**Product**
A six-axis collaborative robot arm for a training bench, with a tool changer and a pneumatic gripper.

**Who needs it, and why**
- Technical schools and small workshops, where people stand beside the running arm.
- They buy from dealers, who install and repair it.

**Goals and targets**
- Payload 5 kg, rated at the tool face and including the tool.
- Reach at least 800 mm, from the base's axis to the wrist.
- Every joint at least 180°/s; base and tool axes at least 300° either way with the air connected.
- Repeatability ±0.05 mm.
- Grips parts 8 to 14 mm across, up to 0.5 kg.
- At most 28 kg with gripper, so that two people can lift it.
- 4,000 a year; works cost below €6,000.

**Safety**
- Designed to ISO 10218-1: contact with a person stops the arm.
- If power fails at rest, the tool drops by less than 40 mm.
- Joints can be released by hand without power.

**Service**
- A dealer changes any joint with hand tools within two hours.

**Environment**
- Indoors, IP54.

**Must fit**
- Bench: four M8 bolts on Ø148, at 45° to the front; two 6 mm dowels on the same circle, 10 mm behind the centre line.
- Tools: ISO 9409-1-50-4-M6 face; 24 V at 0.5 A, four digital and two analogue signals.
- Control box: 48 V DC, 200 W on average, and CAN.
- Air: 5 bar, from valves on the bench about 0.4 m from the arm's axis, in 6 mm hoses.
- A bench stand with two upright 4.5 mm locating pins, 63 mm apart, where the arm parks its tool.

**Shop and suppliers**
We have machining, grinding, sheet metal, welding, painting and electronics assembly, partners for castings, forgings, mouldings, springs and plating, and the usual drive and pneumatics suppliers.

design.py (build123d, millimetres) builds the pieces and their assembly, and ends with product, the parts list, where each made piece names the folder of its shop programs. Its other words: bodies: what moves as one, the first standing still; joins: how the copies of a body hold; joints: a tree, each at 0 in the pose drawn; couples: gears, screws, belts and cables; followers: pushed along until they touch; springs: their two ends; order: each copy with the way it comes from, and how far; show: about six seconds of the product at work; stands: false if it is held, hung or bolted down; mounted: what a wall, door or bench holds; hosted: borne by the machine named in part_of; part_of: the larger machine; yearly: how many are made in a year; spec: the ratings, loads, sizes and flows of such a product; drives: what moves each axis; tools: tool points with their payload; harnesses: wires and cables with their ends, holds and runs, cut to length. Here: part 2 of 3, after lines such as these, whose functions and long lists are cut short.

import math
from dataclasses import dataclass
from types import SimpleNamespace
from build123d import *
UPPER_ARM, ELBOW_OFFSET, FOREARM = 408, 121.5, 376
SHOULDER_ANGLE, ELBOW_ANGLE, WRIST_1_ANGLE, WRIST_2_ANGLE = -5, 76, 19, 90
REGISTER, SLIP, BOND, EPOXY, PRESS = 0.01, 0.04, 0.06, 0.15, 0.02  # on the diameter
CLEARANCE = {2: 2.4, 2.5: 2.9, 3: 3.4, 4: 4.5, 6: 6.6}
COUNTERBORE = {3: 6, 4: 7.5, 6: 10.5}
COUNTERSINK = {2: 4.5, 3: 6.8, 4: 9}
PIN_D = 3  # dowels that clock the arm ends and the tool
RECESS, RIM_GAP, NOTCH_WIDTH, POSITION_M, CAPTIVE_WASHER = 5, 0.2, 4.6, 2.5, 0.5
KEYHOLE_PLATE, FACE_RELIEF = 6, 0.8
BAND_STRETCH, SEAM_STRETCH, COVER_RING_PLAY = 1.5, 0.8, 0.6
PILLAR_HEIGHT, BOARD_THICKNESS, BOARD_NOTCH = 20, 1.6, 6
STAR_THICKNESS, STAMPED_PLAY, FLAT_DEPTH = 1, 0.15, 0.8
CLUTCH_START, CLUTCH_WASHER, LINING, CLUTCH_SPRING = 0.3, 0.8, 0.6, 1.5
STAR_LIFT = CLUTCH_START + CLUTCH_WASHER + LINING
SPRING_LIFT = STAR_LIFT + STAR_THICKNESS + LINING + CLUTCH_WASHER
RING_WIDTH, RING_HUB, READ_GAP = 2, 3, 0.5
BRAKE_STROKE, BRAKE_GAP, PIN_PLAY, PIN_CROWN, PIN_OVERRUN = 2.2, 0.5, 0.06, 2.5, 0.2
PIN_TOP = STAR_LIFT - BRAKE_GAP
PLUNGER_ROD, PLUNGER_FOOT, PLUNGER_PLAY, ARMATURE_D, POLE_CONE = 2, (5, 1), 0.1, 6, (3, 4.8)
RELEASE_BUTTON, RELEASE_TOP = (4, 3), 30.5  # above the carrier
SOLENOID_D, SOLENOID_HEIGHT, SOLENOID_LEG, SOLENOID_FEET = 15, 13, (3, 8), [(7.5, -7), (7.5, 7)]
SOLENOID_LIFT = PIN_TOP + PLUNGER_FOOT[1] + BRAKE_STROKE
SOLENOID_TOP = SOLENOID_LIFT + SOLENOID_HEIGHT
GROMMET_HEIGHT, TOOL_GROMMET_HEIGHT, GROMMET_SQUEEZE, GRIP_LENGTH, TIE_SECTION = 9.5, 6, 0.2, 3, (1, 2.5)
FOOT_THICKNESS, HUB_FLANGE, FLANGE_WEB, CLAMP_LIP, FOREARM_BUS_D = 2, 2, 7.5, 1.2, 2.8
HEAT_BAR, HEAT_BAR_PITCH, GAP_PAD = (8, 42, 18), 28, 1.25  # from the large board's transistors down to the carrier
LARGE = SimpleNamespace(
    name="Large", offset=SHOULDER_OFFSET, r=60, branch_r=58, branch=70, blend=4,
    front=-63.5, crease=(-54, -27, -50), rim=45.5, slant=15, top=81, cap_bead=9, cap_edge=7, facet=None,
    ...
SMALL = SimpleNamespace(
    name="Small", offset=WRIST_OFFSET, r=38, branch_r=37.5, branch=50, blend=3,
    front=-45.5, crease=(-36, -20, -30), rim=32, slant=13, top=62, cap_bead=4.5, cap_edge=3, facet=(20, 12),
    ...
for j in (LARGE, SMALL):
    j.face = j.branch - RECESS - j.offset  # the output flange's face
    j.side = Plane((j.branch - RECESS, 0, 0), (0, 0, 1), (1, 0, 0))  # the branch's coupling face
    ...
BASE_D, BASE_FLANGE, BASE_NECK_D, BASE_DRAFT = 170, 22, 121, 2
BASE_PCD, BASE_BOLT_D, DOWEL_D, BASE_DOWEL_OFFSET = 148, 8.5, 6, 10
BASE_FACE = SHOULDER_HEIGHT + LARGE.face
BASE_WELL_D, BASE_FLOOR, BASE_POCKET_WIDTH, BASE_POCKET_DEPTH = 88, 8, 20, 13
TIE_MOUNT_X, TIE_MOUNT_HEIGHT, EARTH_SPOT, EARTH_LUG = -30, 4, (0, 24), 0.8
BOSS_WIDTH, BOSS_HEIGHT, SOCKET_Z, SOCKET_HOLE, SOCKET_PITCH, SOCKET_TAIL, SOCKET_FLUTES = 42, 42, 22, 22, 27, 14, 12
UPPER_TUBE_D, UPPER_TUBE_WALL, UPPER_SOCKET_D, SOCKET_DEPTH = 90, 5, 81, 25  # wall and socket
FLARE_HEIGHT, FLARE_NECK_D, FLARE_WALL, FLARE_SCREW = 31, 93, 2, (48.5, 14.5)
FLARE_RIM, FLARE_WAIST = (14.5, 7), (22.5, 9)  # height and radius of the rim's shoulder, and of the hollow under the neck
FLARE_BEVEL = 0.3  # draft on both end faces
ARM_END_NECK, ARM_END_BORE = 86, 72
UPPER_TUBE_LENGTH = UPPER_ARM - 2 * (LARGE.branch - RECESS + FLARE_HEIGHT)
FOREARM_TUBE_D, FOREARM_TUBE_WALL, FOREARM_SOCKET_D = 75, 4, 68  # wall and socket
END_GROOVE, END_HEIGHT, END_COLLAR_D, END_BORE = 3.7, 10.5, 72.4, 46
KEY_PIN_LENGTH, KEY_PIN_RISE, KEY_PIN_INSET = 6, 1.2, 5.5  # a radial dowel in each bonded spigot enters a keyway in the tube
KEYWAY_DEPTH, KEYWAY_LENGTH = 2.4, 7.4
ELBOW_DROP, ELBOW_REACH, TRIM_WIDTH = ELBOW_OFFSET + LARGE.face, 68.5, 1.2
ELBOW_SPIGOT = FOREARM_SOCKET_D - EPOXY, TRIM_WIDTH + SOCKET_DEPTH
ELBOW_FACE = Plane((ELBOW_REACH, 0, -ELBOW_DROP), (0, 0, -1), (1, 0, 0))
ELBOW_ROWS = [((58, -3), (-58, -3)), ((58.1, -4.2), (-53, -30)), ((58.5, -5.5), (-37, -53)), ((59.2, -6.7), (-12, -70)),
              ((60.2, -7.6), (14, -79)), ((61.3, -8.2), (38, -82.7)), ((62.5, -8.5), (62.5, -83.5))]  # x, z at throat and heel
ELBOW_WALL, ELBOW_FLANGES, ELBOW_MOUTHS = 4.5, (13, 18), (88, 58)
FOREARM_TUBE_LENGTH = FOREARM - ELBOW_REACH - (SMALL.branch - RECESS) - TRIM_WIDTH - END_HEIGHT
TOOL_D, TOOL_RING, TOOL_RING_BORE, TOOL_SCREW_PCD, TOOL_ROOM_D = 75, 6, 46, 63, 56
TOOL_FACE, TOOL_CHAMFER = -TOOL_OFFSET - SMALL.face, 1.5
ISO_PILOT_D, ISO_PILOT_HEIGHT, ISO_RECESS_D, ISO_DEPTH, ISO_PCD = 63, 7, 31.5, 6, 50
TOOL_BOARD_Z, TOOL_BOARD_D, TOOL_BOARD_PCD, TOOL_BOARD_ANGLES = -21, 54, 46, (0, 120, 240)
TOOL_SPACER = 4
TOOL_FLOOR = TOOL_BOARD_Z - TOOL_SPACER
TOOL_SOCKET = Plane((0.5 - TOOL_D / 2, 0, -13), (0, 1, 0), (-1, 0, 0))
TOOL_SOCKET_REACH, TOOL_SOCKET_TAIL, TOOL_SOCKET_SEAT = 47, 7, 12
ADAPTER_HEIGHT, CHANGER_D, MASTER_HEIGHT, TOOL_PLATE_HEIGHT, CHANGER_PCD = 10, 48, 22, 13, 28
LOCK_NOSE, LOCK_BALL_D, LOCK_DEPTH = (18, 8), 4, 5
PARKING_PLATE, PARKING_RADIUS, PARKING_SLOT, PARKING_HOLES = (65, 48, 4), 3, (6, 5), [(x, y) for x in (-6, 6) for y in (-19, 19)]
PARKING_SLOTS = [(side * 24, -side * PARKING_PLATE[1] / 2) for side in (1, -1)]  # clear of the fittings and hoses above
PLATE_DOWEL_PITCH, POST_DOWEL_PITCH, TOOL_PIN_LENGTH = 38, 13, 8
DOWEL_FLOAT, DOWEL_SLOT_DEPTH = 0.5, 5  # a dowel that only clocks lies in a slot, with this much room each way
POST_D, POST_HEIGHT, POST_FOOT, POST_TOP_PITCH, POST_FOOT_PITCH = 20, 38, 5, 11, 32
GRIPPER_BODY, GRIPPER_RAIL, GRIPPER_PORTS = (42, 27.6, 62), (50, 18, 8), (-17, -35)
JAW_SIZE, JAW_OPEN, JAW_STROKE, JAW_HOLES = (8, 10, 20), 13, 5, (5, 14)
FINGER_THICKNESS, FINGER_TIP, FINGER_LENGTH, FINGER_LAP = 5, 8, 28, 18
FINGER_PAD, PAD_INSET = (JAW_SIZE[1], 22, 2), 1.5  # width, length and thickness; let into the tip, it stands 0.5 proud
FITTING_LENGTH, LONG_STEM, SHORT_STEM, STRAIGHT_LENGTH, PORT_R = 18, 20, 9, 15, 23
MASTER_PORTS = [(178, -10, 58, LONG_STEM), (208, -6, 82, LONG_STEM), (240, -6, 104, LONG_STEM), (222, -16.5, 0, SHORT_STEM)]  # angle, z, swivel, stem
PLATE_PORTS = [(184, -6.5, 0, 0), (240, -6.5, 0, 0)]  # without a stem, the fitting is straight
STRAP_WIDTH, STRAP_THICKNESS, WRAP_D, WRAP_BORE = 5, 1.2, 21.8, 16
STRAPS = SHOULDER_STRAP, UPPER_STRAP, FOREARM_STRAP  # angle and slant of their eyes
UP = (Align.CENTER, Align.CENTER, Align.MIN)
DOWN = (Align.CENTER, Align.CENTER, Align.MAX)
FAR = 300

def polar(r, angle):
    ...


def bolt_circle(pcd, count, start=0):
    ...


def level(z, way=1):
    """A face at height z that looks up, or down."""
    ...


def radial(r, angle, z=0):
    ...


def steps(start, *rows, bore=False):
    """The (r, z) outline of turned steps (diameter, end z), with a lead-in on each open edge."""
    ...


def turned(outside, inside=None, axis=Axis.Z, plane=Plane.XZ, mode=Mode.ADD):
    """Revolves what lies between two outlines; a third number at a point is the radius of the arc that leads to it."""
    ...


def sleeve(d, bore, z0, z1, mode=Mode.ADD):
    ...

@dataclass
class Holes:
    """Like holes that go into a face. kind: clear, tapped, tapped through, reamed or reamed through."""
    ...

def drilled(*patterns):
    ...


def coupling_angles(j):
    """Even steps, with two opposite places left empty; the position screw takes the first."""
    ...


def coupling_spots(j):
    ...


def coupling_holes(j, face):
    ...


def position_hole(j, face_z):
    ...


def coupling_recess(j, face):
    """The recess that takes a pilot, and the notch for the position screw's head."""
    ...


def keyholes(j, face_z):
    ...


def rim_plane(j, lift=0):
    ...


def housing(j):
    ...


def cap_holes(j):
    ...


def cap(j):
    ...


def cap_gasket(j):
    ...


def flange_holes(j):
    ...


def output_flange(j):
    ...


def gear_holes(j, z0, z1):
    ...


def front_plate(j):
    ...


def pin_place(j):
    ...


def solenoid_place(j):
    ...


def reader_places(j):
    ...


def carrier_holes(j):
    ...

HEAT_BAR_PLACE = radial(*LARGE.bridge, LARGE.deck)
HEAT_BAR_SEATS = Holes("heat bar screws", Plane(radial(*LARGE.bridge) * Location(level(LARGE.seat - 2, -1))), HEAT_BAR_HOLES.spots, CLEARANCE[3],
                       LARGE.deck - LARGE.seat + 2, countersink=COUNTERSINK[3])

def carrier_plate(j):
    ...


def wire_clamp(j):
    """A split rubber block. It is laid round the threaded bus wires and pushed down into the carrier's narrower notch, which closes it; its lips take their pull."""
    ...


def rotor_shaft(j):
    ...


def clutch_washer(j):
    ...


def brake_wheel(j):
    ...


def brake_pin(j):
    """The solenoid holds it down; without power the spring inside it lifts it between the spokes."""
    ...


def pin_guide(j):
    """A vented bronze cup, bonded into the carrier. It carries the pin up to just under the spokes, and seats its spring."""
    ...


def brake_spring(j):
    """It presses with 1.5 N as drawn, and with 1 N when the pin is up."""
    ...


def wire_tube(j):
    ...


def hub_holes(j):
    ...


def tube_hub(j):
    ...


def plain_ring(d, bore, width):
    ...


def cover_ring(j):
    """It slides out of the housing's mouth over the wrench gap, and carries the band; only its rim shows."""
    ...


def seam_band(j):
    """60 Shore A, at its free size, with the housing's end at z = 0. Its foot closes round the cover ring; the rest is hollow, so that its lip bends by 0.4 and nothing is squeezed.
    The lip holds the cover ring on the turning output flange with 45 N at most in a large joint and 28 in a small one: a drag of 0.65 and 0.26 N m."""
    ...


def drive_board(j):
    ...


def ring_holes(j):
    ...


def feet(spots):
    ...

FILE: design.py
def make_brake_solenoid():
    """It stands beside the encoder rings on a leg outside the spokes' path. On 48 V its conical pole gives 4.8 N at the open gap (2.7 N hot),
    and at a fifth of that voltage it holds with 5.7 N (3.7 N hot)."""
    rod, armature = (PLUNGER_ROD + PLUNGER_PLAY) / 2, (ARMATURE_D + PLUNGER_PLAY) / 2
    with BuildPart() as part:
        sleeve(SOLENOID_D, 0, SOLENOID_LIFT, SOLENOID_TOP)
        with Locations((SOLENOID_D / 2, 0)):
            Box(*SOLENOID_LEG, SOLENOID_LIFT + SOLENOID_HEIGHT / 3, align=UP)
        feet(SOLENOID_FEET)
        turned([(rod, SOLENOID_LIFT), *[(r, SOLENOID_LIFT + z) for r, z in zip((rod, armature), POLE_CONE)], (armature, SOLENOID_TOP)], mode=Mode.SUBTRACT)
    return part.part


def make_brake_plunger():
    """Its foot bears on the brake pin.
    Its tail ends in a button above the board: with the cap off and the link held up, a finger releases the brake without power."""
    with BuildPart() as part:
        sleeve(PLUNGER_FOOT[0], 0, PIN_TOP, PIN_TOP + PLUNGER_FOOT[1])
        sleeve(PLUNGER_ROD, 0, PIN_TOP, RELEASE_TOP)
        turned([*[(d / 2, SOLENOID_LIFT + z) for d, z in zip((PLUNGER_ROD, ARMATURE_D), POLE_CONE)], (ARMATURE_D / 2, SOLENOID_TOP)])
        sleeve(RELEASE_BUTTON[0], 0, RELEASE_TOP - RELEASE_BUTTON[1], RELEASE_TOP)
        fillet(part.edges().sort_by(Axis.Z)[-1], 1)
    return part.part


def standoff(m, flats, length, stud):
    with BuildPart() as part:
        with BuildSketch():
            RegularPolygon(flats / 2, 6, major_radius=False, rotation=30)
        extrude(amount=length)
        sleeve(m, 0, -stud, 0)
        sleeve(m, 0, length - 7, length, Mode.SUBTRACT)
    return part.part


def screw(standard, m, length):
    """The origin lies under the head or its washer, or on top of a countersunk head or set screw."""
    washer = CAPTIVE_WASHER if standard == "ISO10644" else 0
    with BuildPart() as part:
        sleeve(m, 0, washer - length, 0)
        if washer:
            sleeve(2 * m, 0, 0, washer)
            with BuildSketch(level(washer)):
                RegularPolygon({3: 5.5, 4: 7}[m] / 2, 6, major_radius=False)
            extrude(amount={3: 2, 4: 2.8}[m])
        elif standard == "ISO10642":
            Cone(m / 2, 1.12 * m, 0.62 * m, align=DOWN)
            with BuildSketch():
                RegularPolygon(0.32 * m, 6, major_radius=False)
            extrude(amount=-0.4 * m, mode=Mode.SUBTRACT)
        elif standard == "ISO4026":
            with BuildSketch():
                RegularPolygon(0.225 * m, 6, major_radius=False)
            extrude(amount=-0.55 * m, mode=Mode.SUBTRACT)
        elif standard == "ISO7045":
            sleeve(2 * m, 0, 0, 0.8 * m)
            fillet(part.edges().sort_by(Axis.Z)[-1], 0.4 * m)
            with BuildSketch(level(0.8 * m)):  # cross recess
                Rectangle(m, 0.25 * m)
                Rectangle(0.25 * m, m)
            extrude(amount=-0.45 * m, mode=Mode.SUBTRACT)
        else:
            sleeve({2: 3.8, 2.5: 4.5, 3: 5.5, 4: 7, 6: 10, 8: 13}[m], 0, 0, m)
            with BuildSketch(level(m)):
                RegularPolygon(0.4 * m, 6, major_radius=False)
            extrude(amount=-0.55 * m, mode=Mode.SUBTRACT)
    return part.part


# ======== Base
SOCKET_FACE = Plane((-BASE_D / 2, 0, SOCKET_Z), (0, 1, 0), (-1, 0, 0))


def base_holes():
    dowel_y = math.sqrt((BASE_PCD / 2) ** 2 - BASE_DOWEL_OFFSET ** 2)
    return (coupling_holes(LARGE, level(BASE_FACE)),
            Holes("mounting bolts", level(BASE_FLANGE), bolt_circle(BASE_PCD, 4, 45), BASE_BOLT_D, BASE_FLANGE, counterbore=(15, 2)),
            Holes("dowels", level(BASE_FLANGE), [(-BASE_DOWEL_OFFSET, side * dowel_y) for side in (1, -1)], DOWEL_D, BASE_FLANGE, "reamed through"),
            Holes("socket", SOCKET_FACE, [(0, 0)], SOCKET_HOLE, (BASE_D - BASE_WELL_D) / 2 + 4),
            Holes("socket screws", SOCKET_FACE, bolt_circle(SOCKET_PITCH * math.sqrt(2), 4, 45), 3, 7, "tapped"),
            Holes("earth screw", level(BASE_FLOOR), [EARTH_SPOT], 4, BASE_FLOOR, "tapped through", counterbore=(24, 1.2)))  # on a bare spot face


def base_casting(stock=0):
    """Flange, neck and socket boss, with the well for the wires and five pockets underneath."""
    lean, top = math.tan(math.radians(BASE_DRAFT)), BASE_FACE + RECESS
    foot, neck, well = BASE_D / 2, BASE_NECK_D / 2, BASE_WELL_D / 2
    with BuildPart() as part:
        with BuildSketch(Plane.XZ) as section:
            Polygon((0, -stock), (foot + stock * lean, -stock), (foot - BASE_FLANGE * lean, BASE_FLANGE), (neck + (top - BASE_FLANGE) * lean, BASE_FLANGE),
                    (neck - stock * lean, top + stock), (well + stock * lean, top + stock), (well - (top - BASE_FLOOR) * lean, BASE_FLOOR), (0, BASE_FLOOR), align=None)
            fillet([v for v in section.vertices() if v.X > 1 and 1 < v.Y < top - 1], 2.5)
        revolve(axis=Axis.Z)
        with BuildSketch(Plane.YZ.offset(-foot - stock)) as boss:
            with Locations((0, -stock)):
                Trapezoid(BOSS_WIDTH + 2 * stock * lean, BOSS_HEIGHT + stock, 90 - BASE_DRAFT, align=(Align.CENTER, Align.MIN))
            fillet(boss.vertices().group_by(Axis.Y)[-1], 4)
        extrude(amount=foot + stock - well - 6)
        for angle in (0, 67.5, 112.5, 247.5, 292.5):
            with Locations(radial(neck + 5, angle, -stock)):
                Cone(BASE_POCKET_WIDTH / 2 + 2 * stock * lean, BASE_POCKET_WIDTH / 2 - 2 * BASE_POCKET_DEPTH * lean, BASE_POCKET_DEPTH + stock, align=UP, mode=Mode.SUBTRACT)
    return part.part


def make_base():
    casting = base_casting()
    with BuildPart() as part:
        add(casting)
        coupling_recess(LARGE, level(BASE_FACE))
        drilled(*base_holes())
    return part.part


def make_tie_mount():
    with BuildPart() as part:
        Box(13, 13, 1.2, align=UP)
        Box(7, 3, TIE_MOUNT_HEIGHT, align=UP)
        with Locations(level(1.2)):
            Box(3.4, 3, 1.5, align=UP, mode=Mode.SUBTRACT)
    return part.part


def make_base_socket():
    with BuildPart() as part:
        with BuildSketch():
            RectangleRounded(34, 34, 3.5)
        extrude(amount=2.5)
        sleeve(28, 0, 0, 6)
        sleeve(30, 23, 6, 16)
        with Locations(level(6)), PolarLocations(16.2, SOCKET_FLUTES, 15):
            Cylinder(2, 10, align=UP, mode=Mode.SUBTRACT)
        sleeve(SOCKET_HOLE - 0.5, 0, -SOCKET_TAIL, 0)
        with Locations(level(6)), Locations((0, 0), *bolt_circle(14, 8)):
            Cylinder(1, 8, align=UP)
        drilled(Holes("socket screws", level(2.5), base_holes()[4].spots, CLEARANCE[3], 2.5))
    return part.part


# ======== Upper arm, elbow and forearm
def arm_tube_outline(d, wall, socket_d, length):
    depth = SOCKET_DEPTH + 1
    return steps(0, (d, length)), steps(0, (socket_d, depth), (d - 2 * wall, length - depth), (socket_d, length), bore=True)


UPPER_TUBE = (UPPER_TUBE_D, UPPER_TUBE_WALL, UPPER_SOCKET_D, UPPER_TUBE_LENGTH)
FOREARM_TUBE = (FOREARM_TUBE_D, FOREARM_TUBE_WALL, FOREARM_SOCKET_D, FOREARM_TUBE_LENGTH)


def arm_tube(d, wall, socket_d, length):
    with BuildPart() as part:
        turned(*arm_tube_outline(d, wall, socket_d, length))
        with BuildSketch(level(0), level(length, -1)), Locations((socket_d / 2, 0)):  # both keyways lie in line
            RectangleRounded(2 * KEYWAY_DEPTH, PIN_D + SLIP, 1.3)
        extrude(amount=KEYWAY_LENGTH, mode=Mode.SUBTRACT)
    return part.part


def key_pin_hole(socket_d, tube_end, face=Plane.XY):
    return Holes("key pin", Plane(face.from_local_coords((socket_d / 2, 0, tube_end + KEY_PIN_INSET)), face.y_dir, face.x_dir), [(0, 0)], PIN_D, KEY_PIN_LENGTH, "reamed through")


def make_upper_arm_tube():
    return arm_tube(*UPPER_TUBE)


def make_forearm_tube():
    return arm_tube(*FOREARM_TUBE)


def arm_end_outline():
    end = FLARE_HEIGHT + SOCKET_DEPTH
    return (steps(0, (LARGE.pilot_d - LARGE.pilot_play, KEYHOLE_PLATE), (ARM_END_NECK, FLARE_HEIGHT), (UPPER_SOCKET_D - EPOXY, end)),
            steps(0, (ARM_END_BORE + 4, FLARE_HEIGHT - 4), (ARM_END_BORE, end), bore=True))


def make_upper_arm_end():
    """It couples by keyholes like every other link; with the flare off, the torque wrench comes at the screws from the side."""
    with BuildPart() as part:
        turned(*arm_end_outline())
        keyholes(LARGE, 0)
        drilled(position_hole(LARGE, 0), key_pin_hole(UPPER_SOCKET_D, FLARE_HEIGHT))
    return part.part


def flare_screw_face(side, y=0):
    return Plane((side * FLARE_SCREW[0], y, FLARE_SCREW[1]), (1, 0, 0), (0, 1, 0))


def flare_section(wall, foot, top):
    """An upright rim, a round shoulder and a hollow waist up to the neck, wall inside the skin."""
    rim, neck, (shoulder, shoulder_r), (waist, waist_r) = LARGE.branch_r - wall, FLARE_NECK_D / 2 - wall, FLARE_RIM, FLARE_WAIST
    drop = wall * math.tan(math.atan2(rim - neck, waist - shoulder) / 2)
    with BuildSketch(Plane.XZ) as section:
        Polygon((0, foot), (rim - FLARE_WALL - 0.2, foot), (rim, foot + FLARE_BEVEL), (rim, shoulder - drop), (neck, waist - drop),
                (neck, top - FLARE_BEVEL), (ARM_END_NECK / 2 - 0.2, top), (0, top), align=None)
        for corner, radius in (((rim, shoulder - drop), shoulder_r - wall), ((neck, waist - drop), waist_r + wall), ((neck, top - FLARE_BEVEL), 0.8)):
            fillet(section.vertices().sort_by_distance(corner)[0], radius)
    return section.sketch


def flare_skin():
    """Half of the flare as a solid, with the two screw recesses that run out through its side."""
    section = flare_section(0, RECESS + 0.05, FLARE_HEIGHT - 0.05)
    with BuildPart() as skin:
        revolve(section, Axis.Z, 180)
        for side, floor in ((1, 2.5), (-1, 8)):
            with Locations(flare_screw_face(side, floor)):
                Cone(2.3, 2.9, 34, align=UP, mode=Mode.SUBTRACT)
    return skin.part


def flare_room(past=1):
    """The inside, with the lip that grips the arm end, and a boss at each end: one screw passes, the other bites."""
    section = flare_section(FLARE_WALL, RECESS - past, FLARE_HEIGHT - FLARE_WALL)
    with BuildPart() as room:
        revolve(section, Axis.Z)
        sleeve(ARM_END_NECK, 0, RECESS, FLARE_HEIGHT + past)
        for side, hole, depth in ((1, 2.4, 2.5), (-1, 1.7, 8)):
            with Locations(flare_screw_face(side)):
                with Locations((0, 0), (1.5 * side, -1.5)):
                    Cone(3.3, 4.3, 34, align=UP, mode=Mode.SUBTRACT)
                Cone(hole / 2 + depth / 200, hole / 2 - depth / 200, depth, align=UP)
    return room.part


def make_flare_shell():
    skin, room = flare_skin(), flare_room()
    with BuildPart() as part:
        add(skin)
        add(room, mode=Mode.SUBTRACT)
    return part.part


def elbow_bend(wall=0):
    """A loft through circles that fan out from the throat."""
    with BuildPart() as bend:
        for (x0, z0), (x1, z1) in ELBOW_ROWS:
            throat, heel = Vector(x0, 0, z0), Vector(x1, 0, z1)
            with BuildSketch(Plane((throat + heel) / 2, throat - heel, (throat - heel).cross(Vector(0, -1, 0)))):
                Circle((throat - heel).length / 2 - wall)
        loft()
    return bend.part


def elbow_skin(stock=0):
    bend = elbow_bend()
    with BuildPart() as skin:
        add(bend)
        mouth, nose = skin.faces().filter_by(GeomType.PLANE).sort_by(Axis.X)
        extrude(mouth, RECESS + stock - mouth.center().Z, dir=(0, 0, 1))
        extrude(nose, ELBOW_REACH + stock - nose.center().X, dir=(1, 0, 0))
    return skin.part


def elbow_room(past):
    """The cored inside, between the flange that takes the coupling screws and the root of the spigot."""
    bend = elbow_bend(ELBOW_WALL)
    with BuildPart() as room:
        add(bend)
        for face, flange in zip((Plane.XY, ELBOW_FACE), ELBOW_FLANGES):
            split(bisect_by=face.offset(-flange), keep=Keep.BOTTOM)
        fillet([e for face in room.faces().filter_by(GeomType.PLANE) for e in face.edges()], 1.6)
        for face, flange, d, end in zip((Plane.XY, ELBOW_FACE), ELBOW_FLANGES, ELBOW_MOUTHS, (RECESS, ELBOW_SPIGOT[1])):
            with Locations(face.offset(-flange)):
                Cylinder(d / 2, flange + end + past, align=UP)
    return room.part


def make_elbow():
    """The forearm tube is bonded straight onto its spigot."""
    skin, room = elbow_skin(), elbow_room(1)
    with BuildPart() as part:
        add(skin)
        turned(steps(-1, ELBOW_SPIGOT), axis=Axis(ELBOW_FACE.origin, ELBOW_FACE.z_dir), plane=Plane(ELBOW_FACE.origin, ELBOW_FACE.x_dir, -ELBOW_FACE.y_dir))
        add(room, mode=Mode.SUBTRACT)
        coupling_recess(LARGE, Plane.XY)
        drilled(coupling_holes(LARGE, Plane.XY), key_pin_hole(FOREARM_SOCKET_D, TRIM_WIDTH, ELBOW_FACE))
    return part.part


def make_forearm_trim_ring():
    """It hides the glue line between the elbow and the tube."""
    return plain_ring(FOREARM_TUBE_D, FOREARM_SOCKET_D, TRIM_WIDTH)


def forearm_end_outline():
    end = END_HEIGHT + SOCKET_DEPTH
    return (steps(0, (SMALL.pilot_d - SMALL.pilot_play, RECESS + RIM_GAP), (END_COLLAR_D, END_HEIGHT), (FOREARM_SOCKET_D - EPOXY, end)),
            steps(0, (END_BORE, END_HEIGHT + 3.5), (FOREARM_SOCKET_D - 10, end), bore=True))


def make_forearm_end():
    with BuildPart() as part:
        turned(*forearm_end_outline())
        sleeve(FOREARM_TUBE_D, SMALL.neck_d, KEYHOLE_PLATE, KEYHOLE_PLATE + END_GROOVE, Mode.SUBTRACT)  # wrench groove
        keyholes(SMALL, 0)
        drilled(position_hole(SMALL, 0), key_pin_hole(FOREARM_SOCKET_D, END_HEIGHT))
    return part.part


def make_forearm_band():
    return plain_ring(FOREARM_TUBE_D + 0.2, END_COLLAR_D - BAND_STRETCH, END_HEIGHT - RECESS + 0.7)


# ======== Tool end
def tool_ring_outline():
    return (steps(-TOOL_RING - 1.5, (TOOL_ROOM_D - SLIP, -TOOL_RING), (TOOL_D, RECESS)),
            steps(-TOOL_RING - 1.5, (TOOL_RING_BORE, 0), (SMALL.pilot_d, RECESS), bore=True))


def tool_ring_holes():
    return (Holes("coupling screws", Plane.XY, coupling_spots(SMALL), 3, TOOL_RING, "tapped through"),
            Holes("body screws", Plane.XY, bolt_circle(TOOL_SCREW_PCD, 12, 15), CLEARANCE[2], TOOL_RING, countersink=COUNTERSINK[2]))


def make_tool_ring():
    with BuildPart() as part:
        turned(*tool_ring_outline())
        coupling_recess(SMALL, Plane.XY)
        drilled(*tool_ring_holes())
    return part.part


def tool_body_outline():
    """The outside, the recess in the tool face, and the room for the board."""
    shoulder = TOOL_FACE + ISO_PILOT_HEIGHT
    chamfered = lambda d, z: [(d / 2 - TOOL_CHAMFER, z), (d / 2, z + TOOL_CHAMFER)]
    return ([*chamfered(ISO_PILOT_D, TOOL_FACE), (ISO_PILOT_D / 2, shoulder), *chamfered(TOOL_D, shoulder), *steps(shoulder, (TOOL_D, -TOOL_RING))[2:]],
            steps(TOOL_FACE, (ISO_RECESS_D, 0), bore=True)[:2] + [(ISO_RECESS_D / 2, TOOL_FACE + ISO_DEPTH)],
            [(TOOL_ROOM_D / 2, TOOL_FLOOR)] + steps(TOOL_FLOOR, (TOOL_ROOM_D, -TOOL_RING), bore=True)[2:])


def tool_body_holes():
    return (Holes("body screws", level(-TOOL_RING), tool_ring_holes()[1].spots, 2, 5, "tapped"),
            Holes("board screws", level(TOOL_FLOOR), [polar(TOOL_BOARD_PCD / 2, a) for a in TOOL_BOARD_ANGLES], 2.5, 5.2, "tapped"),
            Holes("tool screws", level(TOOL_FACE, -1), bolt_circle(ISO_PCD, 4, 45), 6, ISO_DEPTH + 1.5, "tapped"),
            Holes("dowel", level(TOOL_FACE, -1), [(-ISO_PCD / 2, 0)], DOWEL_D, ISO_DEPTH, "reamed"),
            Holes("tool socket", TOOL_SOCKET.offset(0.5), [(0, 0)], 8, 10.2, "tapped through", counterbore=(TOOL_SOCKET_SEAT, 0.5)))


def make_tool_body():
    outside, recess, room = tool_body_outline()
    with BuildPart() as part:
        turned(outside)
        turned(recess, mode=Mode.SUBTRACT)
        turned(room, mode=Mode.SUBTRACT)
        drilled(*tool_body_holes())
    return part.part


def make_tool_board():
    with BuildPart() as part:
        with BuildSketch():
            Circle(TOOL_BOARD_D / 2)
            with Locations(*tool_body_holes()[1].spots):
                Circle(2.7 / 2, mode=Mode.SUBTRACT)
        extrude(amount=BOARD_THICKNESS)
    return part.part


def make_tool_socket():
    """M8 panel socket under its knurled dust cap."""
    height = TOOL_SOCKET_REACH + TOOL_SOCKET.origin.X
    with BuildPart() as part:
        turned(steps(-TOOL_SOCKET_TAIL, (8, 0), (11.5, height)))
        with Locations(level(2)), PolarLocations(5.75, 18):
            Box(0.6, 0.6, height, rotation=(0, 0, 45), align=UP, mode=Mode.SUBTRACT)
    return part.part


# ======== Pneumatic tool; each piece hangs from its own z = 0
ADAPTER_DOWEL_SLOT = ISO_PCD / 2, 180, DOWEL_D, DOWEL_SLOT_DEPTH  # radius, angle, dowel, depth
PLATE_DOWEL_SLOT = PLATE_DOWEL_PITCH / 2, 270, PIN_D, PARKING_PLATE[2]


def dowel_slot(r, angle, d, depth):
    with BuildSketch() as slot, Locations(radial(r, angle)):
        SlotCenterToCenter(2 * DOWEL_FLOAT, d + SLIP)
    extrude(slot.sketch, -depth, mode=Mode.SUBTRACT)


def adapter_outline():
    return steps(-ADAPTER_HEIGHT, (ISO_PILOT_D, 0), (ISO_RECESS_D - SLIP, 3)), steps(-ADAPTER_HEIGHT, (16, 3), bore=True)


def adapter_holes():
    under = level(-ADAPTER_HEIGHT, -1)
    return (Holes("tool screws", under, bolt_circle(ISO_PCD, 4, 45), CLEARANCE[6], ADAPTER_HEIGHT, counterbore=(COUNTERBORE[6], 6.2)),
            Holes("changer screws", under, bolt_circle(CHANGER_PCD, 4, 45), 3, 7, "tapped"))


def make_tool_adapter():
    with BuildPart() as part:
        turned(*adapter_outline())
        drilled(*adapter_holes())
        dowel_slot(*ADAPTER_DOWEL_SLOT)
    return part.part


def port_face(angle, z, swivel, *_):
    """A port in the changer's rim; x is the way that its hose leaves."""
    return Plane(radial(PORT_R, angle, z) * Location(Plane.YZ) * Rot(0, 0, swivel))


def port(face):
    return Holes("air port", face, [(0, 0)], 5, 4.5, "tapped through")


def changer_ports(ports):
    for face in (port_face(*row) for row in ports):
        with Locations(face):
            Cylinder(5, 3, align=UP, mode=Mode.SUBTRACT)
        drilled(port(face))


MASTER_HOLES = Holes("changer screws", level(-MASTER_HEIGHT, -1), bolt_circle(CHANGER_PCD, 4, 45), CLEARANCE[3], MASTER_HEIGHT, counterbore=(COUNTERBORE[3], MASTER_HEIGHT - 14))
GUIDE_PINS = [polar(PLATE_DOWEL_PITCH / 2, angle) for angle in (15, 160)]  # they clock the tool plate
PLATE_HOLES = Holes("plate screws", level(-TOOL_PLATE_HEIGHT, -1), PARKING_HOLES, 3, 7, "tapped")


def dowel_pair(face, pitch, depth=TOOL_PIN_LENGTH / 2 + 0.5, kind="reamed"):
    return Holes("dowels", face, bolt_circle(pitch, 2, 90), PIN_D, depth, kind)


def make_changer_master():
    """A piston in its nose pushes six balls out into the tool plate's race, and holds them there when the air fails."""
    with BuildPart() as part:
        turned(steps(-MASTER_HEIGHT - LOCK_NOSE[1], (LOCK_NOSE[0], -MASTER_HEIGHT), (CHANGER_D, 0), (16 - SLIP, 3)))  # locking nose, body, pilot
        with Locations(level(-MASTER_HEIGHT)), Locations(*GUIDE_PINS):
            Cylinder(PIN_D / 2, LOCK_DEPTH, align=DOWN)
        drilled(MASTER_HOLES)
        changer_ports(MASTER_PORTS)
    return part.part


def make_changer_tool_plate():
    with BuildPart() as part:
        turned(steps(-TOOL_PLATE_HEIGHT, (CHANGER_D, 0)), steps(-TOOL_PLATE_HEIGHT, (LOCK_NOSE[0] + SLIP, 0), bore=True))
        with Locations(level(-LOCK_DEPTH)):  # race for the master's balls
            Torus(LOCK_NOSE[0] / 2 - 0.5, (LOCK_BALL_D + SLIP) / 2, mode=Mode.SUBTRACT)
        drilled(Holes("key ways to the master's screws", Plane.XY, MASTER_HOLES.spots, COUNTERBORE[3], TOOL_PLATE_HEIGHT), PLATE_HOLES,
                dowel_pair(PLATE_HOLES.face, PLATE_DOWEL_PITCH), Holes("guide pins", Plane.XY, GUIDE_PINS, PIN_D + SLIP, LOCK_DEPTH + 0.5))
        changer_ports(PLATE_PORTS)
    return part.part


def elbow_fitting(stem):
    with BuildPart() as part:
        sleeve(5, 0, -3.5, 0)
        with BuildSketch():
            RegularPolygon(4, 6, major_radius=False)
        extrude(amount=3)
        sleeve(7.5, 0, 3, stem)
        with Locations(Plane((-5, 0, stem), z_dir=(1, 0, 0))):
            Cylinder(5.2, FITTING_LENGTH + 3, align=UP)
            Cylinder(4.5, FITTING_LENGTH + 5, align=UP)  # release ring
        fillet(part.edges().sort_by(Axis.X)[0], 1)
    return part.part


def make_straight_fitting():
    with BuildPart() as part:
        turned(steps(-3.5, (5, 0), (8, 3), (10, STRAIGHT_LENGTH - 2), (9, STRAIGHT_LENGTH)))  # thread, neck, body, release ring
        with BuildSketch():
            RegularPolygon(4.2, 6, major_radius=False)
        extrude(amount=3)
    return part.part


def parking_plate_holes():
    thickness = PARKING_PLATE[2]
    return (Holes("plate screws", Plane.XY, PARKING_HOLES, CLEARANCE[3], thickness),
            Holes("post screws", Plane.XY, bolt_circle(POST_TOP_PITCH, 2), CLEARANCE[4], thickness, countersink=COUNTERSINK[4]),
            Holes("changer dowel", Plane.XY, [(0, PLATE_DOWEL_PITCH / 2)], PIN_D, thickness, "reamed through"),
            dowel_pair(Plane.XY, POST_DOWEL_PITCH, thickness, "reamed through"))


def make_parking_plate():
    length, width, thickness = PARKING_PLATE
    with BuildPart() as part:
        with BuildSketch():
            RectangleRounded(length, width, PARKING_RADIUS)
            with Locations(*PARKING_SLOTS):  # for the pins of the tool stand
                SlotOverall(2 * PARKING_SLOT[0], PARKING_SLOT[1], 90, mode=Mode.SUBTRACT)
        extrude(amount=-thickness)
        drilled(*parking_plate_holes())
        dowel_slot(*PLATE_DOWEL_SLOT)
    return part.part


def post_outline():
    return steps(-POST_HEIGHT, (GRIPPER_BODY[0], POST_FOOT - POST_HEIGHT), (POST_D, 0))


def post_holes():
    return (Holes("post screws", Plane.XY, bolt_circle(POST_TOP_PITCH, 2), 4, 9.5, "tapped"),
            Holes("gripper screws", level(-POST_HEIGHT, -1), bolt_circle(POST_FOOT_PITCH, 2), CLEARANCE[4], POST_FOOT),
            dowel_pair(Plane.XY, POST_DOWEL_PITCH), dowel_pair(level(-POST_HEIGHT, -1), POST_DOWEL_PITCH, TOOL_PIN_LENGTH / 2))


def make_gripper_post():
    with BuildPart() as part:
        turned(post_outline())
        Box(FAR, GRIPPER_BODY[1], FAR, mode=Mode.INTERSECT)  # the foot is as wide as the gripper
        drilled(*post_holes())
    return part.part


GRIPPER_HOLES = Holes("gripper screws", Plane.XY, bolt_circle(POST_FOOT_PITCH, 2), 4, 9, "tapped")
GRIPPER_PORT_FACES = [Plane((-GRIPPER_BODY[0] / 2, 0, z), (0, -1, rise), (-1, 0, 0)) for z, rise in zip(GRIPPER_PORTS, (0.7, 0.2))]
JAW_END = -GRIPPER_BODY[2] - GRIPPER_RAIL[2] - JAW_SIZE[2]

def make_gripper_body():
    width, depth, height = GRIPPER_BODY
    with BuildPart() as part:
        with BuildSketch():
            RectangleRounded(width, depth, 2)
            with GridLocations(22, depth - 3, 2, 2):  # grooves for position switches
                Circle(2.1, mode=Mode.SUBTRACT)
        extrude(amount=-height)
        with Locations(level(-height)):
            Box(*GRIPPER_RAIL, align=DOWN)
        with Locations(level(-height - 2)), PolarLocations(JAW_OPEN + (JAW_SIZE[0] - JAW_STROKE) / 2, 2):  # a T slot for each jaw
            Box(JAW_SIZE[0] + 4 + JAW_STROKE, JAW_SIZE[1] + 4.1, 4, align=DOWN, mode=Mode.SUBTRACT)
            Box(JAW_SIZE[0] + 4 + JAW_STROKE, JAW_SIZE[1] + 0.1, GRIPPER_RAIL[2], align=DOWN, mode=Mode.SUBTRACT)
        drilled(GRIPPER_HOLES, dowel_pair(Plane.XY, POST_DOWEL_PITCH), *map(port, GRIPPER_PORT_FACES))
    return part.part


def make_gripper_jaw():
    """The origin is the lower edge of its inner face."""
    thickness, width, length = JAW_SIZE
    with BuildPart() as part:
        with Locations((thickness / 2, 0, 0)):
            Box(thickness, width, length + 3, align=UP)
        with Locations((thickness / 2, 0, length + GRIPPER_RAIL[2] - 4)):
            Box(thickness + 4, width + 4, 3.92)
        drilled(Holes("finger screws", Plane.YZ.offset(thickness), [(0, z) for z in JAW_HOLES], CLEARANCE[3], thickness))
    return part.part


FINGER_HOLES = Holes("finger screws", Plane.YZ, [(0, z) for z in JAW_HOLES], 3, FINGER_THICKNESS, "tapped through")
PAD_SEAT = Plane((PAD_INSET - FINGER_THICKNESS, 0, -FINGER_LENGTH / 2 - 1), (0, 1, 0), (-1, 0, 0))  # the floor of the pad's slot


def make_finger():
    with BuildPart() as part:
        with Locations((-FINGER_THICKNESS, 0, -FINGER_LENGTH)):
            Box(FINGER_TIP, JAW_SIZE[1], FINGER_LENGTH + FINGER_LAP, align=(Align.MIN, Align.CENTER, Align.MIN))
        Box(FINGER_TIP, FAR, FINGER_LAP, align=(Align.MIN, Align.CENTER, Align.MIN), mode=Mode.SUBTRACT)  # its step sits under the jaw's end
        with Locations(PAD_SEAT):
            Box(FAR, FINGER_PAD[1] + 0.3, FAR, align=UP, mode=Mode.SUBTRACT)
        drilled(FINGER_HOLES)
    return part.part


def make_finger_pad():
    """Rubber doubles the grip of bare aluminium."""
    with BuildPart() as part:
        Box(*FINGER_PAD, align=UP)
    return part.part


def strap_eye(strap):
    """The hoses pass along this frame's z."""
    return Pos(strap.tube_d / 2 + 1.5 * STRAP_THICKNESS + WRAP_D / 2, 0, 0) * Rot(strap.slant, 0, 0)


def hose_strap(strap):
    """A tie round the arm, crossed over to close round the hoses."""
    with BuildPart() as part:
        for d, plane in ((strap.tube_d, Plane.XY), (WRAP_D, Plane(strap_eye(strap)))):
            with BuildSketch(plane):
                Circle(d / 2 + STRAP_THICKNESS)
                Circle(d / 2, mode=Mode.SUBTRACT)
            extrude(amount=STRAP_WIDTH / 2, both=True)
    return part.part


# ======== The joint's made pieces in their two sizes
def make_large_housing():
    return housing(LARGE)


def make_small_housing():
    return housing(SMALL)


def make_large_cap():
    return cap(LARGE)


def make_small_cap():
    return cap(SMALL)


def make_large_output_flange():
    return output_flange(LARGE)


def make_small_output_flange():
    return output_flange(SMALL)


def make_large_front_plate():
    return front_plate(LARGE)


def make_small_front_plate():
    return front_plate(SMALL)


def make_large_carrier_plate():
    return carrier_plate(LARGE)


def make_small_carrier_plate():
    return carrier_plate(SMALL)


def make_large_rotor_shaft():
    return rotor_shaft(LARGE)


def make_small_rotor_shaft():
    return rotor_shaft(SMALL)


def make_large_brake_wheel():
    return brake_wheel(LARGE)


def make_small_brake_wheel():
    return brake_wheel(SMALL)


def make_large_brake_pin():
    return brake_pin(LARGE)


def make_small_brake_pin():
    return brake_pin(SMALL)


def make_large_pin_guide():
    return pin_guide(LARGE)


def make_small_pin_guide():
    return pin_guide(SMALL)


def make_large_brake_spring():
    return brake_spring(LARGE)


def make_small_brake_spring():
    return brake_spring(SMALL)


def make_large_wire_tube():
    return wire_tube(LARGE)


def make_small_wire_tube():
    return wire_tube(SMALL)


def make_large_tube_hub():
    return tube_hub(LARGE)


def make_small_tube_hub():
    return tube_hub(SMALL)


def make_large_cover_ring():
    return cover_ring(LARGE)


def make_small_cover_ring():
    return cover_ring(SMALL)


def make_large_wire_clamp():
    return wire_clamp(LARGE)


def make_small_wire_clamp():
    return wire_clamp(SMALL)


def make_large_cap_gasket():
    return cap_gasket(LARGE)


def make_small_cap_gasket():
    return cap_gasket(SMALL)


def make_large_clutch_washer():
    return clutch_washer(LARGE)


def make_small_clutch_washer():
    return clutch_washer(SMALL)


def make_large_seam_band():
    return seam_band(LARGE)


def make_small_seam_band():
    return seam_band(SMALL)


def make_large_drive_board():
    return drive_board(LARGE)


def make_small_drive_board():
    return drive_board(SMALL)


# ======== Where everything stands
def seated(face, j):
    """The frame of an output flange that lies on a coupling face."""
    return face * Pos(0, 0, -j.face)


def carried(face):
    """The frame of the small module whose branch has this coupling face."""
    return face * Location(SMALL.side).inverse()


ON_BASE = Pos(0, 0, BASE_FACE)
J1 = seated(ON_BASE, LARGE)
ON_J1 = J1 * Location(LARGE.side)
J2 = seated(ON_J1, LARGE) * Rot(0, 0, SHOULDER_ANGLE)
J3 = J2 * Pos(UPPER_ARM, 0, 0) * Rot(0, 0, 180)
ON_J2, ON_J3 = J2 * Location(LARGE.side), J3 * Location(LARGE.side)
ELBOW = J3 * Rot(0, 0, 180 + ELBOW_ANGLE) * Pos(0, 0, LARGE.face)
ON_ELBOW = ELBOW * Location(ELBOW_FACE)
ON_J4 = ON_ELBOW * Pos(0, 0, TRIM_WIDTH + FOREARM_TUBE_LENGTH + END_HEIGHT) * Rot(180, 0, 0)
J4 = carried(ON_J4)
ON_J5 = J4 * Rot(0, 0, -WRIST_1_ANGLE) * Pos(0, 0, SMALL.face)
J5 = carried(ON_J5)
ON_J6 = J5 * Rot(0, 0, WRIST_2_ANGLE) * Pos(0, 0, SMALL.face)
J6 = carried(ON_J6)
TOOL_END = J6 * Pos(0, 0, SMALL.face)
ADAPTER = TOOL_END * Pos(0, 0, TOOL_FACE)
MASTER = ADAPTER * Pos(0, 0, -ADAPTER_HEIGHT)
TOOL_PLATE = MASTER * Pos(0, 0, -MASTER_HEIGHT)
PARKING = TOOL_PLATE * Pos(0, 0, -TOOL_PLATE_HEIGHT)
POST = PARKING * Pos(0, 0, -PARKING_PLATE[2])
GRIPPER = POST * Pos(0, 0, -POST_HEIGHT)
JAWS = [GRIPPER * radial(JAW_OPEN, angle, JAW_END) for angle in (0, 180)]
for strap, root in zip(STRAPS, (ON_J2, ON_J2, ON_ELBOW)):
    strap.place = root * radial(0, strap.angle, strap.height)

COPIES, BODIES, JOINS, SCREWS = {}, {"base": []}, [], {}
JOINTS, COUPLES, FOLLOWERS, DRIVES, SPRINGS = [], [], [], [], []
SCREW_NAMES = {"ISO4762": "Socket screw", "ISO10644": "Hexagon screw", "ISO10642": "Countersunk screw", "ISO7045": "Pan screw", "ISO4026": "Set screw"}


def point(frame, *local):
    return [round(v, 4) for v in (frame * Pos(*local)).position]


def way(frame, *local):
    return [round(v, 7) for v in (frame * Pos(*local)).position - frame.position]


def put(piece, place, body):
    COPIES.setdefault(piece, []).append(place)
    name = f"{piece}-{len(COPIES[piece])}"
    BODIES.setdefault(body, []).append(name)
    return name


def step(frame, travel, *names):
    """These copies come in along the frame's z, from below if travel is negative."""
    return {"put": list(names), "from": way(frame, 0, 0, math.copysign(1, travel)), "travel": abs(travel)}


def screwed(standard, m, length, frame, places, body):
    piece = f"{SCREW_NAMES[standard]} M{m}x{length}"
    SCREWS[piece] = standard, m, length
    return step(frame * places[0], length + 5, *[put(piece, frame * place, body) for place in places])


def standing_screws(j, face, body):
    return screwed("ISO10644", j.coupling_m, j.coupling_length, face, [radial(j.coupling_pcd / 2, a, KEYHOLE_PLATE) * Rot(0, 0, 30) for a in coupling_angles(j)], body)


def position_screw(j, face, body):
    return screwed("ISO4762", POSITION_M, 5, face, position_hole(j, 0).places(), body)


def coupled(group, j, face, side, body):
    """Screw heads through the keyholes, a short twist, then the position screw. side: 1 if the group brings the keyholes."""
    twist = {"at": point(face, 0, 0, 0), "axis": way(face, 0, 0, 1), "angle": -side * j.twist}
    return [{**step(face, side * 40, "@" + group), "turn": twist}, position_screw(j, face, body)]


def dowelled(piece, owner, frame, places, body):
    """Dowels pressed into owner; each place is that of a dowel's inner end."""
    pins = [put(piece, frame * place, body) for place in places]
    JOINS.extend([pin, owner, "press"] for pin in pins)
    return step(frame * places[0], 15, *pins)


def joint_module(name, j, frame, face, link, far, outward, angle=0, grommet_piece=None):
    """One joint. link carries the housing and far the output flange; outward: far lies toward the tool; angle: as drawn."""
    out, spun, rotor, brake, clutch = seated(face, j), frame * Rot(0, 0, j.rotor_angle), f"{name} rotor", f"{name} brake", f"{name} clutch"
    fixed = lambda piece, place=Pos(): put(f"{j.name} {piece}", frame * place, link)
    still = lambda piece, z: fixed(piece, Pos(0, 0, z))
    slow = lambda piece, z=0: put(f"{j.name} {piece}", out * Pos(0, 0, z), far)
    fast = lambda piece, z=0, body=rotor: put(f"{j.name} {piece}", spun * Pos(0, 0, z), body)
    m = SimpleNamespace(name=name, size=j, frame=frame, face=face, link=link)
    m.housing, m.stator, m.carrier, m.cap, plate = map(fixed, ("housing", "stator", "carrier plate", "cap", "front plate"))
    m.board, m.grommet = still("drive board", j.board_z), put(grommet_piece or f"{j.name} grommet", frame * Pos(0, 0, j.board_z), link)
    m.clamp, liner, gasket = still("wire clamp", j.seat), fixed("lead grommet", radial(j.lead_r, j.lead_angle)), fixed("cap gasket", Location(rim_plane(j)))
    seal, keeper, preload = still("shaft seal", j.plate_front), still("bore ring", j.clips[1]), still("wave spring", j.rear_bearing + j.bearing_width)
    flex, outer_race, flex_cord = fixed("flexspline"), fixed("crossed roller outer ring"), still("flexspline O-ring", j.cords["flexspline"][1])
    ring, band = still("cover ring", j.face + KEYHOLE_PLATE), fixed("seam band", Location(level(j.front, -1)))
    spline, inner_race, flange, hub, tube = map(slow, ("circular spline", "crossed roller inner ring", "output flange", "tube hub", "wire tube"))
    spline_cord, hub_cord = (slow(f"{seat} O-ring", j.cords[seat][1]) for seat in ("spline", "hub"))
    m.mouth = put("Tool grommet", face, far) if far == "tool" else slow("wire bush", j.face)
    shaft, magnets, wave = map(fast, ("rotor shaft", "magnet rotor", "wave generator"))
    motor_ring, output_ring, inner_seal = fast("motor encoder ring", j.deck), fast("output encoder ring", j.deck, far), fast("tube seal", j.shaft_start)
    steady = slow("tube bearing inner ring", j.shaft_end - j.tube_bearing_width), fast("tube bearing outer ring", j.shaft_end - j.tube_bearing_width)
    front, rear = [(fast("bearing inner ring", z), still("bearing outer ring", z)) for z in (j.front_bearing, j.rear_bearing)]
    clips = [{"put": [fast(piece, z)], "in_place": "wound"} for piece, z in zip(("retaining ring", "journal ring", "retaining ring"), j.clips)]
    star, squeeze = fast("brake wheel", j.deck + STAR_LIFT, clutch), fast("clutch spring", j.deck + SPRING_LIFT)
    washers = [fast("clutch washer", j.deck + z) for z in (CLUTCH_START, SPRING_LIFT - CLUTCH_WASHER, SPRING_LIFT + CLUTCH_SPRING)]
    linings = [fast("clutch lining", j.deck + STAR_LIFT + z) for z in (-LINING, STAR_THICKNESS)]
    pin_axis, solenoid_axis, catch = frame * pin_place(j), frame * solenoid_place(j), f"{name} brake pin"
    m.solenoid, plunger = put("Brake solenoid", solenoid_axis, link), put("Brake plunger", solenoid_axis, brake)
    guide, spring = fixed("pin guide", pin_place(j)), fixed("brake spring", pin_place(j) * Pos(0, 0, j.guide_floor))
    pin, tie = put(f"{j.name} brake pin", pin_axis * Pos(0, 0, PIN_TOP), catch), still("grommet tie", j.board_z + GROMMET_HEIGHT - GRIP_LENGTH / 2)
    m.readers = [put(piece, frame * place, link) for piece, place in zip(("Motor encoder reader", "Output encoder reader"), reader_places(j))]
    _, pillars, foot_holes, _, _ = carrier_holes(j)
    JOINS.extend([a, b, "press"] for a, b in ((m.stator, m.housing), (seal, plate), (front[0], shaft), (rear[0], shaft), (front[1], plate),
                                             (wave, shaft), (inner_seal, shaft), (steady[1], shaft), (m.mouth, hub), (m.grommet, m.board)))
    JOINS.extend([a, b, "glue"] for a, b in ((magnets, shaft), (tube, hub), (guide, m.carrier), *zip(linings, washers)))
    JOINS.extend([[m.clamp, m.carrier, "clamp"], [tie, m.grommet, "tie"]])
    carrier = [step(frame, 40, m.carrier)]
    if j is LARGE:
        bar, pad = put("Heat bar", frame * HEAT_BAR_PLACE, link), put("Gap pad", frame * HEAT_BAR_PLACE * Pos(0, 0, HEAT_BAR[2]), link)
        JOINS.append([pad, bar, "glue"])
        carrier = [{"group": f"{name} carrier", "steps": [{"put": [m.carrier]}, step(frame, 20, bar), screwed("ISO10642", 3, 12, frame, HEAT_BAR_SEATS.places(), link),
                                                          step(frame, 10, pad)]}, step(frame, 40, f"@{name} carrier")]

    axis = {"at": point(frame, 0, 0, (j.roller_z + j.flex_z) / 2), "axis": way(frame, 0, 0, 1)}
    on, moves = (link, far) if outward else (far, link)
    JOINTS.extend([{"name": name, "type": "hinge", "on": on, "moves": moves, **axis, "range": [-360 - angle, 360 - angle]},
                   {"name": clutch, "type": "hinge", "on": rotor, "moves": clutch, **axis, "at": point(frame, 0, 0, j.deck + STAR_LIFT + STAR_THICKNESS / 2),
                    "holds_by": [linings[1], star]},
                   {"name": rotor, "type": "hinge", "on": link, "moves": rotor, **axis, "at": point(frame, 0, 0, j.front_bearing + j.bearing_width / 2)},
                   {"name": brake, "type": "slide", "on": link, "moves": brake, **axis, "at": point(solenoid_axis, 0, 0, SOLENOID_TOP - 3), "range": [0, BRAKE_STROKE]},
                   {"name": catch, "type": "slide", "on": link, "moves": catch, **axis, "at": point(pin_axis, 0, 0, -2), "range": [0, BRAKE_STROKE]}])
    FOLLOWERS.append({"joint": catch, "between": [pin, plunger], "toward": 1})
    COUPLES.append({"follows": rotor, "drive": name, "ratio": j.ratio if outward else -j.ratio, "between": [wave, spline if outward else flex], "unit": True})
    DRIVES.extend([{"joint": name, "by": [m.stator, magnets], "rated": j.rated, "peak": j.peak, "speed": j.speed, "brake": True},
                   {"joint": brake, "by": [m.solenoid, plunger], "rated": 2.5, "peak": 4.5, "speed": 450}])  # 1.3 N of spring move 6.5 g through the stroke in 5 ms
    SPRINGS.append({"copy": spring, "from": [link, point(pin_axis, 0, 0, j.guide_floor)], "to": [catch, point(pin_axis, 0, 0, PIN_TOP - PIN_CROWN)]})

    m.steps = [
        {"group": f"{name} front plate", "steps": [{"put": [plate]}, step(frame, -30, *front), {"put": [keeper], "in_place": "wound"}]},
        {"group": rotor, "steps": [{"put": [shaft]}, step(frame, 30, *steady), step(frame, 80, magnets), step(frame, 40, *rear), step(frame, -10, inner_seal),
                                   step(frame, -60, f"@{name} front plate"), clips[1], step(frame, -50, seal)]},  # a sleeve presses on the inner ring
        {"group": f"{name} wire tube", "steps": [{"put": [hub]}, step(frame, 20, tube), step(frame, -10, m.mouth), {"put": [hub_cord], "in_place": "opened"}]},
        *[{"group": f"{name} clutch plate {k}", "steps": [{"put": [washers[k]]}, step(frame, travel, linings[k])]} for k, travel in enumerate((10, -10))],
        {"group": f"{name} board", "steps": [{"put": [m.board]}, step(frame, 10, m.grommet)]},
        {"group": name, "steps": [
            {"put": [m.housing]}, step(frame, -120, m.stator), *carrier, step(frame, 40, liner, guide),
            screwed("ISO4762", 3, 10, frame, [radial(j.post_r, a, j.deck) for a in j.carrier_angles], link),
            step(frame, -120, preload), step(frame, -140, "@" + rotor), step(frame, -50, flex_cord),
            step(frame, -50, flex, outer_race, inner_race, spline, wave),
            clips[0],
            screwed("ISO4762", j.gear_m, j.gear_length, frame, gear_holes(j, j.roller_z, j.flex_z).places(), link),
            step(frame, -20, ring), step(frame, -20, spline_cord), step(frame, -20, flange),
            screwed("ISO4762", j.gear_m, j.output_length, out, flange_holes(j)[0].places(), far),
            step(frame, -150, f"@{name} wire tube"), screwed("ISO10642", 2, 5, out, hub_holes(j).places(), far),
            *[step(frame, 30, piece) for piece in (f"@{name} clutch plate 0", star, f"@{name} clutch plate 1", squeeze, washers[2])], clips[2],
            step(frame, 30, motor_ring), screwed("ISO4026", 2, RING_HUB, spun * Pos(0, 0, j.deck), ring_holes(j)[0].places((j.end_d - j.ring_seat) / 2 - FLAT_DEPTH), rotor),
            step(frame, 30, output_ring), screwed("ISO4026", 2, RING_HUB, spun * Pos(0, 0, j.deck), ring_holes(j)[1].places(-REGISTER / 2), far),
            step(frame, 40, *[fixed("cap standoff", radial(j.post_r, a, j.deck)) for a in j.cap_angles]),
            step(frame, 40, *[put("Board pillar", frame * place, link) for place in pillars.places()]),
            step(frame, 40, spring), step(frame, 40, pin), step(frame, 40, m.solenoid, plunger), step(frame, 40, *m.readers),
            screwed("ISO4762", 2, 5, frame, foot_holes.places(FOOT_THICKNESS), link),
            step(frame, 30, f"@{name} board"), screwed("ISO7045", 2.5, 6, frame, pillars.places(PILLAR_HEIGHT + BOARD_THICKNESS), link)]}]
    m.closing = [{"put": [tie], "in_place": "tied"}, step(frame, 50, m.clamp), step(frame, 60, gasket),
                 step(frame, 60, m.cap), screwed("ISO4762", 3, 8, frame, cap_holes(j).places(), link),
                 {"put": [band], "in_place": "opened"}]  # until the band is in, the cover ring slides back for the wrench
    return m


MODULES = M1, M2, M3, M4, M5, M6 = [
    joint_module("J1", LARGE, J1, ON_BASE, "shoulder", "base", False),
    joint_module("J2", LARGE, J2, ON_J1, "upper arm", "shoulder", False, SHOULDER_ANGLE),
    joint_module("J3", LARGE, J3, ELBOW, "upper arm", "forearm", True, ELBOW_ANGLE, "Elbow grommet"),
    joint_module("J4", SMALL, J4, ON_J5, "forearm", "wrist 1", True, -WRIST_1_ANGLE),
    joint_module("J5", SMALL, J5, ON_J6, "wrist 1", "wrist 2", True, WRIST_2_ANGLE),
    joint_module("J6", SMALL, J6, TOOL_END, "wrist 2", "tool", True)]


def flare_steps(face, seam_angle):
    """Two like shells close over the coupling at one end of the upper arm, on a bead of neutral-curing silicone."""
    shells = [face * Rot(0, 0, seam_angle + half) for half in (0, 180)]
    screws = [shell * Location(flare_screw_face(1, 2.5)) for shell in shells]
    return [*[step(place, 70, put("Flare shell", shell, "upper arm")) for shell, place in zip(shells, screws)],
            *[step(place, 50, put("Flare screw", place, "upper arm")) for place in screws]]


def bonded_link(body, tube_piece, socket_d, *ends):
    """A tube with its two end fittings, clocked by their key pins and bonded with epoxy.
    Each end is its copy, its face, the height above that at which the tube starts, and any steps that come before the tube."""
    tube, groups = put(tube_piece, ends[0][1] * Pos(0, 0, ends[0][2]), body), []
    for end, face, height, *first in ends:
        JOINS.append([end, tube, "glue"])
        pin = key_pin_hole(socket_d, height).places(KEY_PIN_RISE - KEY_PIN_LENGTH)
        groups.append({"group": f"keyed {end}", "steps": [{"put": [end]}, *first, dowelled("Key pin", end, face, pin, body)]})
    return [*groups, {"group": body, "steps": [{"put": [tube]}, *[step(face, -40, f"@keyed {end}") for end, face, *_ in ends]]}]


def arm_steps():
    """From the base upward."""
    _, bolts, _, _, socket_screws, earth = base_holes()
    elbow, trim = put("Elbow", ELBOW, "forearm"), put("Forearm trim ring", ON_ELBOW, "forearm")
    JOINS.extend([["Tie mount-1", "Base-1", "glue"], [trim, elbow, "glue"]])
    for m, face in ((M2, ON_J2), (M3, ON_J3)):
        m.steps[-1]["steps"].append(standing_screws(LARGE, face, m.link))
    return [
        {"put": [put("Base", Pos(), "base")]},
        step(Pos(), 60, put("Tie mount", Pos(TIE_MOUNT_X, 0, BASE_FLOOR), "base")),
        step(Pos(), 60, put("Earth screw", earth.places()[0] * Pos(0, 0, EARTH_LUG), "base")),
        step(Location(SOCKET_FACE), 30, put("Base socket", Location(SOCKET_FACE), "base")),
        screwed("ISO4762", 3, 8, Pos(), socket_screws.places(2.5), "base"),
        step(Pos(), 60, *[put("Mounting bolt", place, "base") for place in bolts.places()]),
        standing_screws(LARGE, ON_BASE, "base"), *M1.steps, *coupled("J1", LARGE, ON_BASE, 1, "base"),
        standing_screws(LARGE, ON_J1, "shoulder"), *M2.steps, *coupled("J2", LARGE, ON_J1, 1, "shoulder"),
        *bonded_link("upper arm", "Upper arm tube", UPPER_SOCKET_D, *[(put("Upper arm end", face, "upper arm"), face, FLARE_HEIGHT) for face in (ON_J2, ON_J3)]),
        *coupled("upper arm", LARGE, ON_J2, 1, "upper arm"), *flare_steps(ON_J2, 32),
        *M3.steps, *coupled("J3", LARGE, ON_J3, -1, "upper arm"), *flare_steps(ON_J3, 46),
        *bonded_link("forearm", "Forearm tube", FOREARM_SOCKET_D, (elbow, ON_ELBOW, TRIM_WIDTH, standing_screws(LARGE, ELBOW, "forearm"), step(ON_ELBOW, 40, trim)),
                     (put("Forearm end", ON_J4, "forearm"), ON_J4, END_HEIGHT)),
        *coupled("forearm", LARGE, ELBOW, -1, "forearm")]


def wrist_steps():
    order, socket = [], TOOL_END * Location(TOOL_SOCKET)
    for m, face in ((M4, ON_J4), (M5, ON_J5), (M6, ON_J6)):
        m.steps[-1]["steps"].append(standing_screws(SMALL, face, m.link))
        order += [*m.steps, *coupled(m.name, SMALL, face, -1, m.link)]
    tie = put("Small grommet tie", TOOL_END * Pos(0, 0, GRIP_LENGTH / 2 - TOOL_GROMMET_HEIGHT) * Rot(0, 0, 90), "tool")
    JOINS.append([tie, M6.mouth, "tie"])
    return [*order, {"put": [tie], "in_place": "tied"}, {"group": "tool end", "steps": [
        {"put": [put("Tool body", TOOL_END, "tool")]}, dowelled("Tool dowel", "Tool body-1", TOOL_END, tool_body_holes()[3].places(0.5 - ISO_DEPTH), "tool"),
        step(TOOL_END, 30, *[put("Board spacer", TOOL_END * place, "tool") for place in tool_body_holes()[1].places()]),
        step(TOOL_END, 30, put("Tool board", TOOL_END * Pos(0, 0, TOOL_BOARD_Z), "tool")),
        screwed("ISO7045", 2.5, 10, TOOL_END, tool_body_holes()[1].places(TOOL_SPACER + BOARD_THICKNESS), "tool"),
        step(socket, 20, put("Tool socket", socket, "tool")), step(TOOL_END, 20, put("Tool ring", TOOL_END, "tool")),
        screwed("ISO10642", 2, 10, TOOL_END, tool_ring_holes()[1].places(), "tool"), standing_screws(SMALL, TOOL_END, "tool")]},
        *coupled("tool end", SMALL, TOOL_END, -1, "tool")]


def fitting(place, stem, body):
    """A push-in fitting in its port, and the mouth that takes its hose."""
    name = put({LONG_STEM: "Long elbow fitting", SHORT_STEM: "Elbow fitting", 0: "Straight fitting"}[stem], place, body)
    at, out = ((FITTING_LENGTH, 0, stem), (1, 0, 0)) if stem else ((0, 0, STRAIGHT_LENGTH), (0, 0, 1))
    return SimpleNamespace(step=step(place, 20, name), mouth={"on": name, "by": "fitting", "at": point(place, *at), "out": way(place, *out)})


FITTINGS = [*[fitting(MASTER * Location(port_face(*row)), row[3], "tool") for row in MASTER_PORTS],
            *[fitting(TOOL_PLATE * Location(port_face(*row)), row[3], "gripper") for row in PLATE_PORTS],
            *[fitting(GRIPPER * Location(face), SHORT_STEM, "gripper") for face in GRIPPER_PORT_FACES]]
